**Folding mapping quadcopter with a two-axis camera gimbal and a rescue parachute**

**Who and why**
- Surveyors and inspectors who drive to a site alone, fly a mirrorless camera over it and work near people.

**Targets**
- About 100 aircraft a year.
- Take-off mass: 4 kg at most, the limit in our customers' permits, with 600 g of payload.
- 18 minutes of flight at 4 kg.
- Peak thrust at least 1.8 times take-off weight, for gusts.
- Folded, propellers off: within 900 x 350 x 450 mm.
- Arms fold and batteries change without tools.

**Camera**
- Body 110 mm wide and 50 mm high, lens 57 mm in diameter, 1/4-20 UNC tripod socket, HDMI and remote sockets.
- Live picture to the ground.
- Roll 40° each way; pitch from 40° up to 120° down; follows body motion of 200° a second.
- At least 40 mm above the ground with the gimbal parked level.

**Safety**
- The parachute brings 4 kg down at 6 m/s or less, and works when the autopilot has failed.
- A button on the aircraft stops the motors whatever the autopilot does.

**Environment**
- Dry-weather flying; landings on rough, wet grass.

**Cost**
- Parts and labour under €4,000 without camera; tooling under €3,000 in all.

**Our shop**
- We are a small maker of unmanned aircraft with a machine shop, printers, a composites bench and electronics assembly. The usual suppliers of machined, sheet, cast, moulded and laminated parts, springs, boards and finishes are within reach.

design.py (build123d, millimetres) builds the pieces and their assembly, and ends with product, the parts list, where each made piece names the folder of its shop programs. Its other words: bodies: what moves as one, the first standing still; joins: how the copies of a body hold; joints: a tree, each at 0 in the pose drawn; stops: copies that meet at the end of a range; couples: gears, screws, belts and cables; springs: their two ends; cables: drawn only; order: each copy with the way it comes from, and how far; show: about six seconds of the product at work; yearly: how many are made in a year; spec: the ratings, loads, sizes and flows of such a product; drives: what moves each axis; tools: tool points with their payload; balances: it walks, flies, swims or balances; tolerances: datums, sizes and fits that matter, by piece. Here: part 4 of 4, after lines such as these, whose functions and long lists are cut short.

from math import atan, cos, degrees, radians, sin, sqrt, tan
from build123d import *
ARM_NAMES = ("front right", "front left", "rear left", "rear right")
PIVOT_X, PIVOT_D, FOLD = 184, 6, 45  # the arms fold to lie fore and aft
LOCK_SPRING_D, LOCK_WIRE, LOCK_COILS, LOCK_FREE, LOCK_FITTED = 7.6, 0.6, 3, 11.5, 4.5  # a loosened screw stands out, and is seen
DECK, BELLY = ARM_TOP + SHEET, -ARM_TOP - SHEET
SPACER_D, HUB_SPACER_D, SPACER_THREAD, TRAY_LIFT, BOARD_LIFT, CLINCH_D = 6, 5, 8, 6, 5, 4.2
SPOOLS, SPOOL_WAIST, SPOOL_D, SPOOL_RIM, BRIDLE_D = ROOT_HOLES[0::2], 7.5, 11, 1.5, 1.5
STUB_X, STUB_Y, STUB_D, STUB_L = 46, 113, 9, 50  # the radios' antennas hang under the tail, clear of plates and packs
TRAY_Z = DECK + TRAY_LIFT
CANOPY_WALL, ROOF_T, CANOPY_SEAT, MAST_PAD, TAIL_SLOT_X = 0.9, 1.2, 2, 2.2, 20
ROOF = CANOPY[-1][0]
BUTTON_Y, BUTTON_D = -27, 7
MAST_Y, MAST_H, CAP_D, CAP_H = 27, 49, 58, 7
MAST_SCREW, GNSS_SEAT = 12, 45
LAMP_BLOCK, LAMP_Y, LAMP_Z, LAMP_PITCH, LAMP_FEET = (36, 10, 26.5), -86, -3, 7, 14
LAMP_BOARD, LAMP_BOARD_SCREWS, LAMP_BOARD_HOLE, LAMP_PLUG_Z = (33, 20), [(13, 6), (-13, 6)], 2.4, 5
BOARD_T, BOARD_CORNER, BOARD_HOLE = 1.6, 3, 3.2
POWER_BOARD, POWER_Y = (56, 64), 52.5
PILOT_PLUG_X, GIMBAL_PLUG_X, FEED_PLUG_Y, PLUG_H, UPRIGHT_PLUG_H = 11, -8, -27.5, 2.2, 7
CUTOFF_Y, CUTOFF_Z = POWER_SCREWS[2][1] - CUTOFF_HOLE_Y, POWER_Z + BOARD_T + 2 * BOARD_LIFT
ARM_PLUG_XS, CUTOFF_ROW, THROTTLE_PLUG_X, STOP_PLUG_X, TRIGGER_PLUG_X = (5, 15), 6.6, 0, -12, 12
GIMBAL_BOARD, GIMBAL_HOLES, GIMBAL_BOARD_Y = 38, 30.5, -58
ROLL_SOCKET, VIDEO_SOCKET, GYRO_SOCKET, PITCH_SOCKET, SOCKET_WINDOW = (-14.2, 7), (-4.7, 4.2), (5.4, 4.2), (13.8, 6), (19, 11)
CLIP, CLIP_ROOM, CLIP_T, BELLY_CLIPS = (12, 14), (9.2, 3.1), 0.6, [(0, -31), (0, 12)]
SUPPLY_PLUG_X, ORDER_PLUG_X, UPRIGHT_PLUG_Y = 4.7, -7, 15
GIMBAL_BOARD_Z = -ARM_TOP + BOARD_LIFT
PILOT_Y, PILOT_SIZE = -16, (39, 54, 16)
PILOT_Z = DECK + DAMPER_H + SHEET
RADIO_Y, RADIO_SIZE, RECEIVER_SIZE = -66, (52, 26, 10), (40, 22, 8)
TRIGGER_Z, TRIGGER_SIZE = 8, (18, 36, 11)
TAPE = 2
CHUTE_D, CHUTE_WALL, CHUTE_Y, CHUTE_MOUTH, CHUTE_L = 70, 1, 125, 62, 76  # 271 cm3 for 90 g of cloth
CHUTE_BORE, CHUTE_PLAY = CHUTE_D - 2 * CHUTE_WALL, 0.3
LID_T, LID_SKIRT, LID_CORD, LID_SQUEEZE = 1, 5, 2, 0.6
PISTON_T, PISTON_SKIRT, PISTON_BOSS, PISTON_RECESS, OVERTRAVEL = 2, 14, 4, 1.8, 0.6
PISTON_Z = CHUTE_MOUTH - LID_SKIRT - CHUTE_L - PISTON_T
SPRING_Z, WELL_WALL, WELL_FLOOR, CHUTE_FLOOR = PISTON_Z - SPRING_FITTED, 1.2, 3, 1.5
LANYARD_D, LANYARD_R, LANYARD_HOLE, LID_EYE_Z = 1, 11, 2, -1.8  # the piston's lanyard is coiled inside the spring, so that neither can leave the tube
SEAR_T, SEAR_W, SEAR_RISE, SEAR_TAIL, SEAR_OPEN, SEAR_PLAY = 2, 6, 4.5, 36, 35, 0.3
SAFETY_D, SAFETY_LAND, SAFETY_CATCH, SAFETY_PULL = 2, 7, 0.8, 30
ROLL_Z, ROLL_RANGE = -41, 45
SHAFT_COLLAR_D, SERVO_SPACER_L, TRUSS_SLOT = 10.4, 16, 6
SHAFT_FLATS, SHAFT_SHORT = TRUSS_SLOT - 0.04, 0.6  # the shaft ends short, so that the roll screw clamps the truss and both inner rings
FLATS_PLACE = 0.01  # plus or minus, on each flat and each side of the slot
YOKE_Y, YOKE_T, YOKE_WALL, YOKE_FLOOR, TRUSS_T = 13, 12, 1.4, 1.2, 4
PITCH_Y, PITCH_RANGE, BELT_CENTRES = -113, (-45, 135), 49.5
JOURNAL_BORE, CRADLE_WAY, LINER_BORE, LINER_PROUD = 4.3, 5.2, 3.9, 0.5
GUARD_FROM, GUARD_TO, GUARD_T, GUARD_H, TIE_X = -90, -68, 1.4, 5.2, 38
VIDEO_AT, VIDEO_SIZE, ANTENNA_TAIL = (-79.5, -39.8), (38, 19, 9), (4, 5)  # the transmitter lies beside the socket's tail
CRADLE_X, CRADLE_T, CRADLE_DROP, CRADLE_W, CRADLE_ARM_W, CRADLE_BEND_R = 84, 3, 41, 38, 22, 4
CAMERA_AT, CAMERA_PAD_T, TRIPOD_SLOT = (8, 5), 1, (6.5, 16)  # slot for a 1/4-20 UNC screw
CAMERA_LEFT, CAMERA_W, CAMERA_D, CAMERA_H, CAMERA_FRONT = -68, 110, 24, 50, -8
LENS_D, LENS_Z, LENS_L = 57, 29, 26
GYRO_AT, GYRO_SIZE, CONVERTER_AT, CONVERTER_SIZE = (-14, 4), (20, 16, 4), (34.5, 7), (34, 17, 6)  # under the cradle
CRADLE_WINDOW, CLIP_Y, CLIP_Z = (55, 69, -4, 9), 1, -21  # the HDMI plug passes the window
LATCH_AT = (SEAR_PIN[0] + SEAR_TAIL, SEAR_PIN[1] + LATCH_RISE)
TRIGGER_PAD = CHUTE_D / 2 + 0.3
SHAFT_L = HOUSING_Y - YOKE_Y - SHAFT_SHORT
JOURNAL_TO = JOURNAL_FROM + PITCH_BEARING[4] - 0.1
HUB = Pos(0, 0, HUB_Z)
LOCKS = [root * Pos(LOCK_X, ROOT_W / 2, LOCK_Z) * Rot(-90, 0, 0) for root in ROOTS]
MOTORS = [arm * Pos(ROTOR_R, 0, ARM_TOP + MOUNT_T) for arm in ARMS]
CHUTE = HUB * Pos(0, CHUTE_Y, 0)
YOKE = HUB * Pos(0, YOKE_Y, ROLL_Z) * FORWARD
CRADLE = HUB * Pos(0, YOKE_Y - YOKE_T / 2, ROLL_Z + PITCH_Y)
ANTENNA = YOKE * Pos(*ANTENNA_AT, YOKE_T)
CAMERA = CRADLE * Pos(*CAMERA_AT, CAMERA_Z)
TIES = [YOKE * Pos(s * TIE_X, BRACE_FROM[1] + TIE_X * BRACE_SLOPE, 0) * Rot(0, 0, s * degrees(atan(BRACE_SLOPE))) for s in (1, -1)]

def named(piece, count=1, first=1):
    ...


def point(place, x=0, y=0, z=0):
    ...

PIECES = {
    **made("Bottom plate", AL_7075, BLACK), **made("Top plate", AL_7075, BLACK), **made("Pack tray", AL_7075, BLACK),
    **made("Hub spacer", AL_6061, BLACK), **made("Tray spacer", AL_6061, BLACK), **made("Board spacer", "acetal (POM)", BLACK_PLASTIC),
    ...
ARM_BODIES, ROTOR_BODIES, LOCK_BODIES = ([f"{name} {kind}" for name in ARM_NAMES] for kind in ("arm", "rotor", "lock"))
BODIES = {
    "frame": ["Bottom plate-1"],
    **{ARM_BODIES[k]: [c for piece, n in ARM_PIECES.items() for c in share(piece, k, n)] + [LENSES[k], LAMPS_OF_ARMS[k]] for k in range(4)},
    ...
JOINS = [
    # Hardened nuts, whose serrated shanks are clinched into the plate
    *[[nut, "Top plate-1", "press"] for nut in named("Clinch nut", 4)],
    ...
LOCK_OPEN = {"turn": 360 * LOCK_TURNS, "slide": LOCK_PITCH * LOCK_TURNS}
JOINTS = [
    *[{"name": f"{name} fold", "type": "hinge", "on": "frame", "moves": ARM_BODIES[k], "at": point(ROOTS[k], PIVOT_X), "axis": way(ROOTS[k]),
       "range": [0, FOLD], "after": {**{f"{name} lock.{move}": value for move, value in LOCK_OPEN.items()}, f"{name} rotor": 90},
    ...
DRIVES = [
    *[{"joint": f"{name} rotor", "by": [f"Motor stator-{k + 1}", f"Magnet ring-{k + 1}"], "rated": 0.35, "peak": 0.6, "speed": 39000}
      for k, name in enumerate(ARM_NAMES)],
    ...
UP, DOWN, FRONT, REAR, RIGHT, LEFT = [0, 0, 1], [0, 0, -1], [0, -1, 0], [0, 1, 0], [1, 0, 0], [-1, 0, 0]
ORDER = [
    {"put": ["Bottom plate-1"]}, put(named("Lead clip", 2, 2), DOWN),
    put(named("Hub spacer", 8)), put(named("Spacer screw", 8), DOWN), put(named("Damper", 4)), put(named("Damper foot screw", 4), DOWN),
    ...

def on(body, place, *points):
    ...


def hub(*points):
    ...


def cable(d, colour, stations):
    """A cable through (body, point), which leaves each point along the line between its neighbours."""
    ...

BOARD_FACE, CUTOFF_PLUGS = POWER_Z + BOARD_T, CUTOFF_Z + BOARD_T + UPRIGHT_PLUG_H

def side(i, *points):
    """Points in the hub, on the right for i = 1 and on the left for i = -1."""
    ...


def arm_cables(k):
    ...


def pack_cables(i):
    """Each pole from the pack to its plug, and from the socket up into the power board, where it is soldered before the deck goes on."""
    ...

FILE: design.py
def antenna_lead(i, *start):
    return cable(1.8, "black", side(i, *start, (5.5, -46, 16), (5, -38, 7), (3.5, -20, 3), (3.5, 30, 2), (12, 66, 1.5), (24, 78, -9), (38, 93, -12), (40.5, 101, -5),
                                    (42.5, STUB_Y - 5.5, 2), (STUB_X - 0.5, STUB_Y - 0.5, -3), (STUB_X, STUB_Y, BELLY + 5)))


def coil(r, turns, start, z0, z1):
    """Points round the z axis, eight to a turn."""
    count = round(8 * turns)
    return [(r * cos(radians(start + 45 * n)), r * sin(radians(start + 45 * n)), z0 + (z1 - z0) * n / count) for n in range(count + 1)]


def bridle_leg(k):
    """From the launcher's mouth along the gap between canopy and pack, which is open upward, and round its spool."""
    x, y = SPOOLS[k]
    drop, z = 2.3 * (y > 0), DECK + (TRAY_LIFT - SPOOL_RIM) / 2
    run = [(40.5, 50, 41), (41, 0, 40)] if y < 0 else []
    eye = [(abs(x) + a, y + b, c) for a, b, c in coil((SPOOL_WAIST + BRIDLE_D) / 2 + 0.1, 0.75, 135, z, z)]
    splice = (abs(x) - 1, y + 11, z + 2)
    return cable(BRIDLE_D, "white", side(1 if x > 0 else -1, (CHUTE_BORE / 2 - 1, CHUTE_Y, 56.7 - drop), (CHUTE_D / 2 + 4, CHUTE_Y - 3, 56.7 - drop), (40, 108, 52 - drop),
                                         (39.5, 85, 45 - drop), *run, (41, y + 22, 32), splice, *eye, splice))


def from_socket(socket, lane):
    """Down out of the gimbal board, and through the belly's front clip."""
    (x, high), y, clip = socket, GIMBAL_BOARD_Y, BELLY_CLIPS[0][1]
    return hub((x, y, GIMBAL_BOARD_Z - high), (x, y + 0.2, -19.5), (0.9 * x, y + 2.5, -24), (0.7 * x, y + 7, -25.5), (lane + 0.1 * x, y + 15, -21.5),
               (lane, clip - 4, CLIPPED), (lane, clip + 4, CLIPPED))


def to_yoke(i, socket, lane, tier):
    """In a slack bow past the roll axis, under a brace of the truss, and along its back through the tie."""
    return (from_socket(socket, lane) + hub((1.3 * lane, -17, -21 - tier))
            + on("yoke", HUB, (i * 5 + lane, -9 - tier, -37), (i * 11, -1 - tier, -52 - tier), (i * 15, 8, -55 - tier), (i * 17, 15, -55 - tier),
                 (i * 22, 20, -54.5 - tier), (i * 28, 19.3, -53 - tier))
            + on("yoke", TIES[i < 0], *[(i * x, 2.7 - tier, -TRUSS_T - 1.05) for x in (-3, 2, 18)]))


def to_cradle(lane, y, z):
    """Down the yoke's right leg through the guard, into the leg's channel, and through the journal."""
    axis, middle, out = PITCH_Y + z, YOKE_T / 2 - y, 100.5 + (lane - 94.5) / 2
    return (on("yoke", YOKE, (lane - 3, -42, -2.6), (lane, GUARD_TO + 6, -2.6), (lane, GUARD_TO - 6, -2.6), (lane + 1, GUARD_FROM, -2.8), (out - 0.5, axis + 12, -2),
               (out, axis + 5.5, middle - 3.8), (out - 2, axis + 1.6, middle - 1.1), (CRADLE_X + JOURNAL_TO + LINER_PROUD, axis, middle), (CRADLE_X + JOURNAL_TO - 2, axis, middle))
            + on("cradle", CRADLE, (CRADLE_X, y, z), (CRADLE_X - CRADLE_T - LINER_PROUD, y, z)))


def down_the_arm(y):
    """Through the clip on the cradle's right arm, and the window in its base."""
    x = CRADLE_X - CRADLE_T - CLIP_T - CLIP_ROOM[1] / 2
    return on("cradle", CRADLE, (x, y, CLIP_Z + 4), (x, y, CLIP_Z), (x - 0.1, y, CLIP_Z - 3), (76, y, -31), (69.5, y, -35.5), (62, y + 0.5, -40))


def video_core(n, y, z):
    """Ground, 5 V or signal between transmitter and converter; y and z are its place in the journal."""
    beside = 0.8 * n
    channel = [(VIDEO_AT[0] + VIDEO_SIZE[0] / 2, -34, 7), (-52, -33, 7), (-38, -29.5, 7), (0, -29, 7), (52, -29.5, 7), (66, -30, 5), (79, -31, -1)]
    return cable(0.8, "black", on("yoke", YOKE, *[(a, b + beside, c) for a, b, c in channel]) + to_cradle(96.6 + beside, y, z)
                 + on("cradle", CRADLE, *[(a, 0.6 + beside, c) for a, c in ((77.3, -2.2), (76, -6.5), (77.3, -12))]) + down_the_arm(0.5 + beside)
                 + on("cradle", CRADLE, (56.5, 1.5 + beside, -43), (CONVERTER_END, 1.5 + beside, -44)))


GIMBAL_PLUG_Z, GIMBAL_REAR, CLIPPED = GIMBAL_BOARD_Z + BOARD_T + PLUG_H, GIMBAL_BOARD_Y + UPRIGHT_PLUG_Y, BELLY - CLIP_T - CLIP_ROOM[1] / 2
PILOT_FRONT, PILOT_TOP = PILOT_Y - PILOT_SIZE[1] / 2, PILOT_Z + TAPE + PILOT_SIZE[2]
CAMERA_SIDE, CONVERTER_END, TRANSMITTER_BACK = CAMERA_AT[0] + CAMERA_LEFT + CAMERA_W, CONVERTER_AT[0] + CONVERTER_SIZE[0] / 2, YOKE_T - YOKE_FLOOR - VIDEO_SIZE[2]
CUTOFF_REAR, FEED_Y, TRIGGER_FACE = CUTOFF_Y + CUTOFF_ROW, POWER_Y + FEED_PLUG_Y, CHUTE_Y + TRIGGER_PAD + TRIGGER_SIZE[2] / 2
PILOT_REAR, RADIO_REAR = PILOT_Y + PILOT_SIZE[1] / 2, RADIO_Y + RADIO_SIZE[1] / 2

# Supply rails
#   22.2 V, 90 A peak: two 6S packs in parallel, each by XT60 plug and 12 AWG to its own 60 A of fuses on the power board, then through the shunts
#   22.2 V, 22 A peak each: by XT30 plug and 16 AWG to each 40 A speed controller, then by MR30 plug and three 18 AWG phases to its motor
#   5.3 V, 3 A: converter with a fuse of its own, for the autopilot and through it the radios, satellite receiver, cutoff board and all lamps
#   7.4 V, 5 A: converter with a fuse of its own, for the gimbal board, both gimbal servos, the video transmitter and its converter
#   3.7 V, 1 A: the parachute trigger's own cell, for its receiver, buzzer and the latch servo
# Signals, at 3.3 V
#   autopilot: four throttles to the cutoff board, and from there a lead to each speed controller; leads to the satellite receiver, radios, lamp board and gimbal board
#   gimbal board: a lead to each servo, whose encoder is inside it; I2C to the cradle gyro; the shutter lead to the camera's remote socket
#   video: HDMI from the camera to the converter on the cradle, composite and 5 V between there and the transmitter, coaxial from that to the antenna
#   stop: the cutoff board's gates pass the throttles only while a 5 V loop is closed through the button and the armed trigger's run contact, whatever the autopilot does;
#   a pressed button, a fired or unarmed trigger, or a broken or unplugged lead opens it. Without a signal the controllers brake, and in the air the trigger then opens the latch
# A signal or servo lead is one sleeve round all its cores and its ground; the plugs that go into boards and bought units, and the dabs of silicone that hold
# the leads in the yoke's channel and under the cradle, are left out
CABLES = [
    *[c for k in range(4) for c in arm_cables(k)], *pack_cables(1), *pack_cables(-1), *[bridle_leg(k) for k in range(4)],
    cable(2.4, "black", hub((PILOT_PLUG_X, FEED_Y, BOARD_FACE + UPRIGHT_PLUG_H), (8, FEED_Y, 33), (4.5, 20, 37), (4, PILOT_REAR, PILOT_Z + 10))),
    cable(2.4, "black", hub((0, PILOT_REAR, PILOT_Z + 14), (0, 24, 43), (0, 55, 52), (0, CUTOFF_REAR - 6, 51), (THROTTLE_PLUG_X, CUTOFF_REAR, CUTOFF_PLUGS))),
    cable(2.6, "red", hub((GIMBAL_PLUG_X, FEED_Y, BOARD_FACE + 9), (-6, FEED_Y - 1, 39), (-2, FEED_Y - 6.5, 39), (-1, 15.5, 31), (-1, 14, 16), (0, 4, 8), (0, -22, 7.5), (1, -36, 4),
                          (SUPPLY_PLUG_X, GIMBAL_REAR, GIMBAL_PLUG_Z))),
    cable(2, "black", hub((-2, PILOT_FRONT, PILOT_Z + 11), (-2, -51, 34), (-2, -48, 22), (-2, -46, 14), (-5, -45, 2), (ORDER_PLUG_X, GIMBAL_REAR, GIMBAL_PLUG_Z))),
    *[cable(d, colour, hub((x, PILOT_FRONT, PILOT_Z + 11), (x, -51, 34), (x, -47, 22), (x, -48, 13), (x - 1.7, -62, 7), (x - 1.7, LAMP_Y + 9, LAMP_PLUG_Z)))
      for d, colour, x in ((1, "red", 3.3), (1.8, "white", 1.7), (1, "black", 0.1))],
    antenna_lead(1, (12, RADIO_REAR, DECK + 6), (8.5, -50, 22)), antenna_lead(-1, (10, RADIO_REAR - 2, DECK + 14), (7.5, -50, 27)),
    cable(2, "black", hub((23, RADIO_REAR, DECK + 5), (23, -50, 26), (18, -49, 35), (14, PILOT_FRONT, PILOT_Z + 10))),
    cable(2, "black", hub((-17, RADIO_REAR - 2, DECK + 14), (-19, -51, 33), (-16, -49, 39), (-12, PILOT_FRONT, PILOT_Z + 10))),
    # Both of the canopy's leads have a loop under its roof, which lets it stand beside the deck while they are plugged in.
    cable(2, "black", hub((0, MAST_Y, ROOF + GNSS_SEAT - 2.5), (0, MAST_Y, ROOF), (3, MAST_Y - 8, 66), (22, 0, 65), (27, -45, 64), (18, -68, 61), (9, -48, 58), (9, -10, 55),
                          (9, 2, PILOT_TOP))),
    cable(2, "black", hub((0, BUTTON_Y, ROOF - 11), (-2, BUTTON_Y - 7, 59), (-9, -56, 60), (-19, -68, 62), (-28, -48, 65), (-24, 10, 67), (-14, 62, 62),
                          (STOP_PLUG_X, CUTOFF_REAR - 2, 52), (STOP_PLUG_X, CUTOFF_REAR, CUTOFF_PLUGS))),
    cable(1.8, "black", hub((3, TRIGGER_FACE, TRIGGER_Z + 18), (8, TRIGGER_FACE - 2, 32), (26, 151, 35), (36.5, 127, 37), (32, 106, 40), (TAIL_SLOT_X + 1.5, 93, 44),
                            (TAIL_SLOT_X, 87, 45), (16, CUTOFF_REAR + 1, 46), (TRIGGER_PLUG_X, CUTOFF_REAR, CUTOFF_PLUGS))),
    *[cable(1.1, colour, hub((x - 4, TRIGGER_FACE, TRIGGER_Z - 18), (x - 8, TRIGGER_FACE, -20), (x - 22, TRIGGER_FACE, -34), (x - 27, TRIGGER_FACE, LATCH_AT[1] + 6)))
      for colour, x in (("black", -1.3), ("red", 0), ("white", 1.3))],
    # Roll servo, pitch servo and gyro
    cable(2, "black", from_socket(ROLL_SOCKET, -3.5) + hub((-2, BELLY_CLIPS[1][1] - 4, CLIPPED), (-1, BELLY_CLIPS[1][1] + 4, CLIPPED), (0, 42, -19), (5, 68, -20), (9, 79, -23),
                                                          (10, 82, ROLL_Z + 10))),
    cable(2, "black", to_yoke(1, PITCH_SOCKET, 3.6, 0) + on("yoke", HUB, (74, 18.8, -66), (92, 19, -78), (106, 21, -89), (117, 23, -99), (123, 20.5, -105), (125, 14.5, -108))),
    cable(2, "black", to_yoke(1, GYRO_SOCKET, 1.6, 2) + on("yoke", HUB, (74, 18.3, -69)) + to_cradle(94.4, 0, 0.9)
          + on("cradle", CRADLE, (76.5, -0.7, -0.8), (74.5, -1.8, -5.5), (76.5, -2, -11.5)) + down_the_arm(-2)
          + on("cradle", CRADLE, (53, -3.5, -42.6), (40, -7, -42.2), (18, -11, -42.2), (-2, -13, -42.3), (-8, -10, -43), (-10, GYRO_AT[1] - GYRO_SIZE[1] / 2, -43))),
    # One plug feeds the video transmitter and fires the shutter.
    *[cable(0.9, "black", to_yoke(-1, (VIDEO_SOCKET[0] - 1.3 + n, VIDEO_SOCKET[1]), n - 1.6, n)
            + on("yoke", YOKE, (-68, -27 - n, -6.5), (-77, -32 - n, -5), (-81, -34 - n, TRANSMITTER_BACK))) for n in (-0.45, 0.45)],
    cable(1.2, "black", to_yoke(-1, (VIDEO_SOCKET[0] + 1.3, VIDEO_SOCKET[1]), -0.1, 2)
          + on("yoke", YOKE, (-59.5, -22, -5.5), (-60, -27.5, -2), (-54, -29, 3), (-40, -26, 5), (0, -25, 5), (52, -27, 5), (66, -28.5, 4), (80, -28.5, -0.5)) + to_cradle(98.4, -0.95, -0.5)
          + on("cradle", CRADLE, (75, -1.5, 1.5), (66, 0, 5), (58, 1, 5), (CAMERA_SIDE, 1, 4))),
    # Video: camera to converter, converter to transmitter, transmitter to antenna
    cable(3, "black", on("cradle", CRADLE, (CAMERA_SIDE, 5, 7), (58, 5, 7.5), (68, 5, 5.5), (76, 4.5, -3)) + down_the_arm(3.5)
          + on("cradle", CRADLE, (56.5, 6, -43.3), (CONVERTER_END, CONVERTER_AT[1], -44))),
    video_core(-1, 0.1, -0.65), video_core(0, 0.6, -1.3), video_core(1, 0.95, -0.5),
    cable(1.2, "black", on("yoke", ANTENNA, (0, 0, -YOKE_FLOOR - ANTENNA_TAIL[1]), (0, 0, -11), (-1.5, 0, -15), (-5, 0, -16.5), (-8.5, 0, -15), (-10, 0, TRANSMITTER_BACK - YOKE_T))),
    # The lanyards, each knotted behind its holes, with slack for the whole throw: tube to piston, and lid to the parachute's crown
    cable(LANYARD_D, "white", on("frame", CHUTE, (0, -LANYARD_R, SPRING_Z - WELL_FLOOR), (0, -LANYARD_R, SPRING_Z + 1), *coil(LANYARD_R, 1.75, -45, SPRING_Z + 7, PISTON_Z - 10))
          + on("piston", CHUTE, (0, -LANYARD_R, PISTON_Z - PISTON_BOSS), (0, -LANYARD_R, PISTON_Z + PISTON_T))),
    cable(LANYARD_D, "white", on("lid", CHUTE * Pos(0, 0, CHUTE_MOUTH), (0, -2, LID_EYE_Z), (0, 4, LID_EYE_Z), *coil(20, 0.875, 135, -2, -3))
          + on("piston", CHUTE, (-9, 9, CHUTE_MOUTH - LID_SKIRT + 1), (-10, 0, CHUTE_MOUTH - LID_SKIRT + LANYARD_D / 2))),
]

# Neighbouring rotors turn against each other, so that their torques cancel.
SPIN = {f"{name} rotor": 1 if k % 2 == 0 else -1 for k, name in enumerate(ARM_NAMES)}


def flying(turns, seconds, **gimbal):
    return {"move": {**{rotor: 360 * turns * hand for rotor, hand in SPIN.items()}, **gimbal}, "seconds": seconds, "steady": True}


def all_arms(moves, seconds):
    return {"move": {f"{name} {joint}": value for name in ARM_NAMES for joint, value in moves.items()}, "seconds": seconds}


def locks(opened):
    return all_arms({f"lock.{move}": value * opened for move, value in LOCK_OPEN.items()}, 0.4)


def safety(pulled):
    return {"move": {"parachute safety": SAFETY_PULL * pulled}, "seconds": 0.2}


product = {
    "name": "Folding mapping quadcopter with camera gimbal",
    "yearly": 100,
    "pieces": PIECES,
    "bodies": BODIES,
    "joins": JOINS,
    "joints": JOINTS,
    "stops": [*[{"joint": f"{name} fold", "at": at, "between": [f"Knuckle-{k + 1}", f"Arm root-{k + 1}"]} for k, name in enumerate(ARM_NAMES) for at in (0, FOLD)],
              {"joint": "parachute sear", "at": SEAR_OPEN, "between": ["Sear-1", "Parachute tube-1"]}],
    "couples": [{"follows": "pitch servo", "drive": "pitch", "between": ["Servo pulley-1", "Pitch pulley-1"], "belt": "Belt-1"}],
    "springs": [{"copy": "Parachute spring-1", "from": ["frame", point(CHUTE, 0, 0, SPRING_Z)], "to": ["piston", point(CHUTE, 0, 0, PISTON_Z)]},
                *[{"copy": f"Lock spring-{k + 1}", "from": ["frame", point(lock)], "to": [LOCK_BODIES[k], point(lock, 0, 0, LOCK_FITTED)]} for k, lock in enumerate(LOCKS)]],
    "drives": DRIVES,
    "tools": [{"on": "Cradle-1", "at": point(CAMERA, 0, 0, LENS_Z), "payload_kg": 0.6}],
    "balances": True,
    # The shaft's flats are a close slide fit in the truss's slot.
    "tolerances": {"Roll shaft": {"features": [{"at": [0, s * SHAFT_FLATS / 2, SHAFT_L - 2], "place": FLATS_PLACE} for s in (1, -1)]},
                   "Roll truss": {"features": [{"at": [0, s * TRUSS_SLOT / 2, TRUSS_T / 2], "place": FLATS_PLACE} for s in (1, -1)]}},
    "cables": CABLES,
    "order": ORDER,
    "show": [safety(True), {"light": True, "seconds": 0.2}, flying(1, 0.6), flying(4, 1.2, pitch=90), flying(6, 0.8, pitch=45, roll=30), flying(9, 1.2, pitch=-20, roll=-30),
             flying(10.25, 0.7, pitch=0, roll=0), safety(False), locks(True), all_arms({"fold": FOLD}, 0.7), all_arms({"fold": 0}, 0.7), locks(False)],
    # Loads: each rotor's peak thrust, 5 g on any two spools as the parachute opens, and the payload at 2 g.
    "spec": {"grams": 3750, "volts": 22.2, "watts": 430, "run_hours": 0.3,
             "loads": [*[{"on": f"Motor plate-{k + 1}", "newtons": 24.5, "way": UP, "at": point(MOTORS[k])} for k in range(4)],
                       *[{"on": spool, "newtons": 95, "way": UP, "at": point(HUB, x, y, TRAY_Z - SPOOL_RIM)} for spool, (x, y) in zip(named("Bridle spool", 4), SPOOLS)],
                       {"on": "Cradle-1", "newtons": 12, "way": DOWN, "at": point(CAMERA, 0, 0, -CAMERA_PAD_T)}]},
}
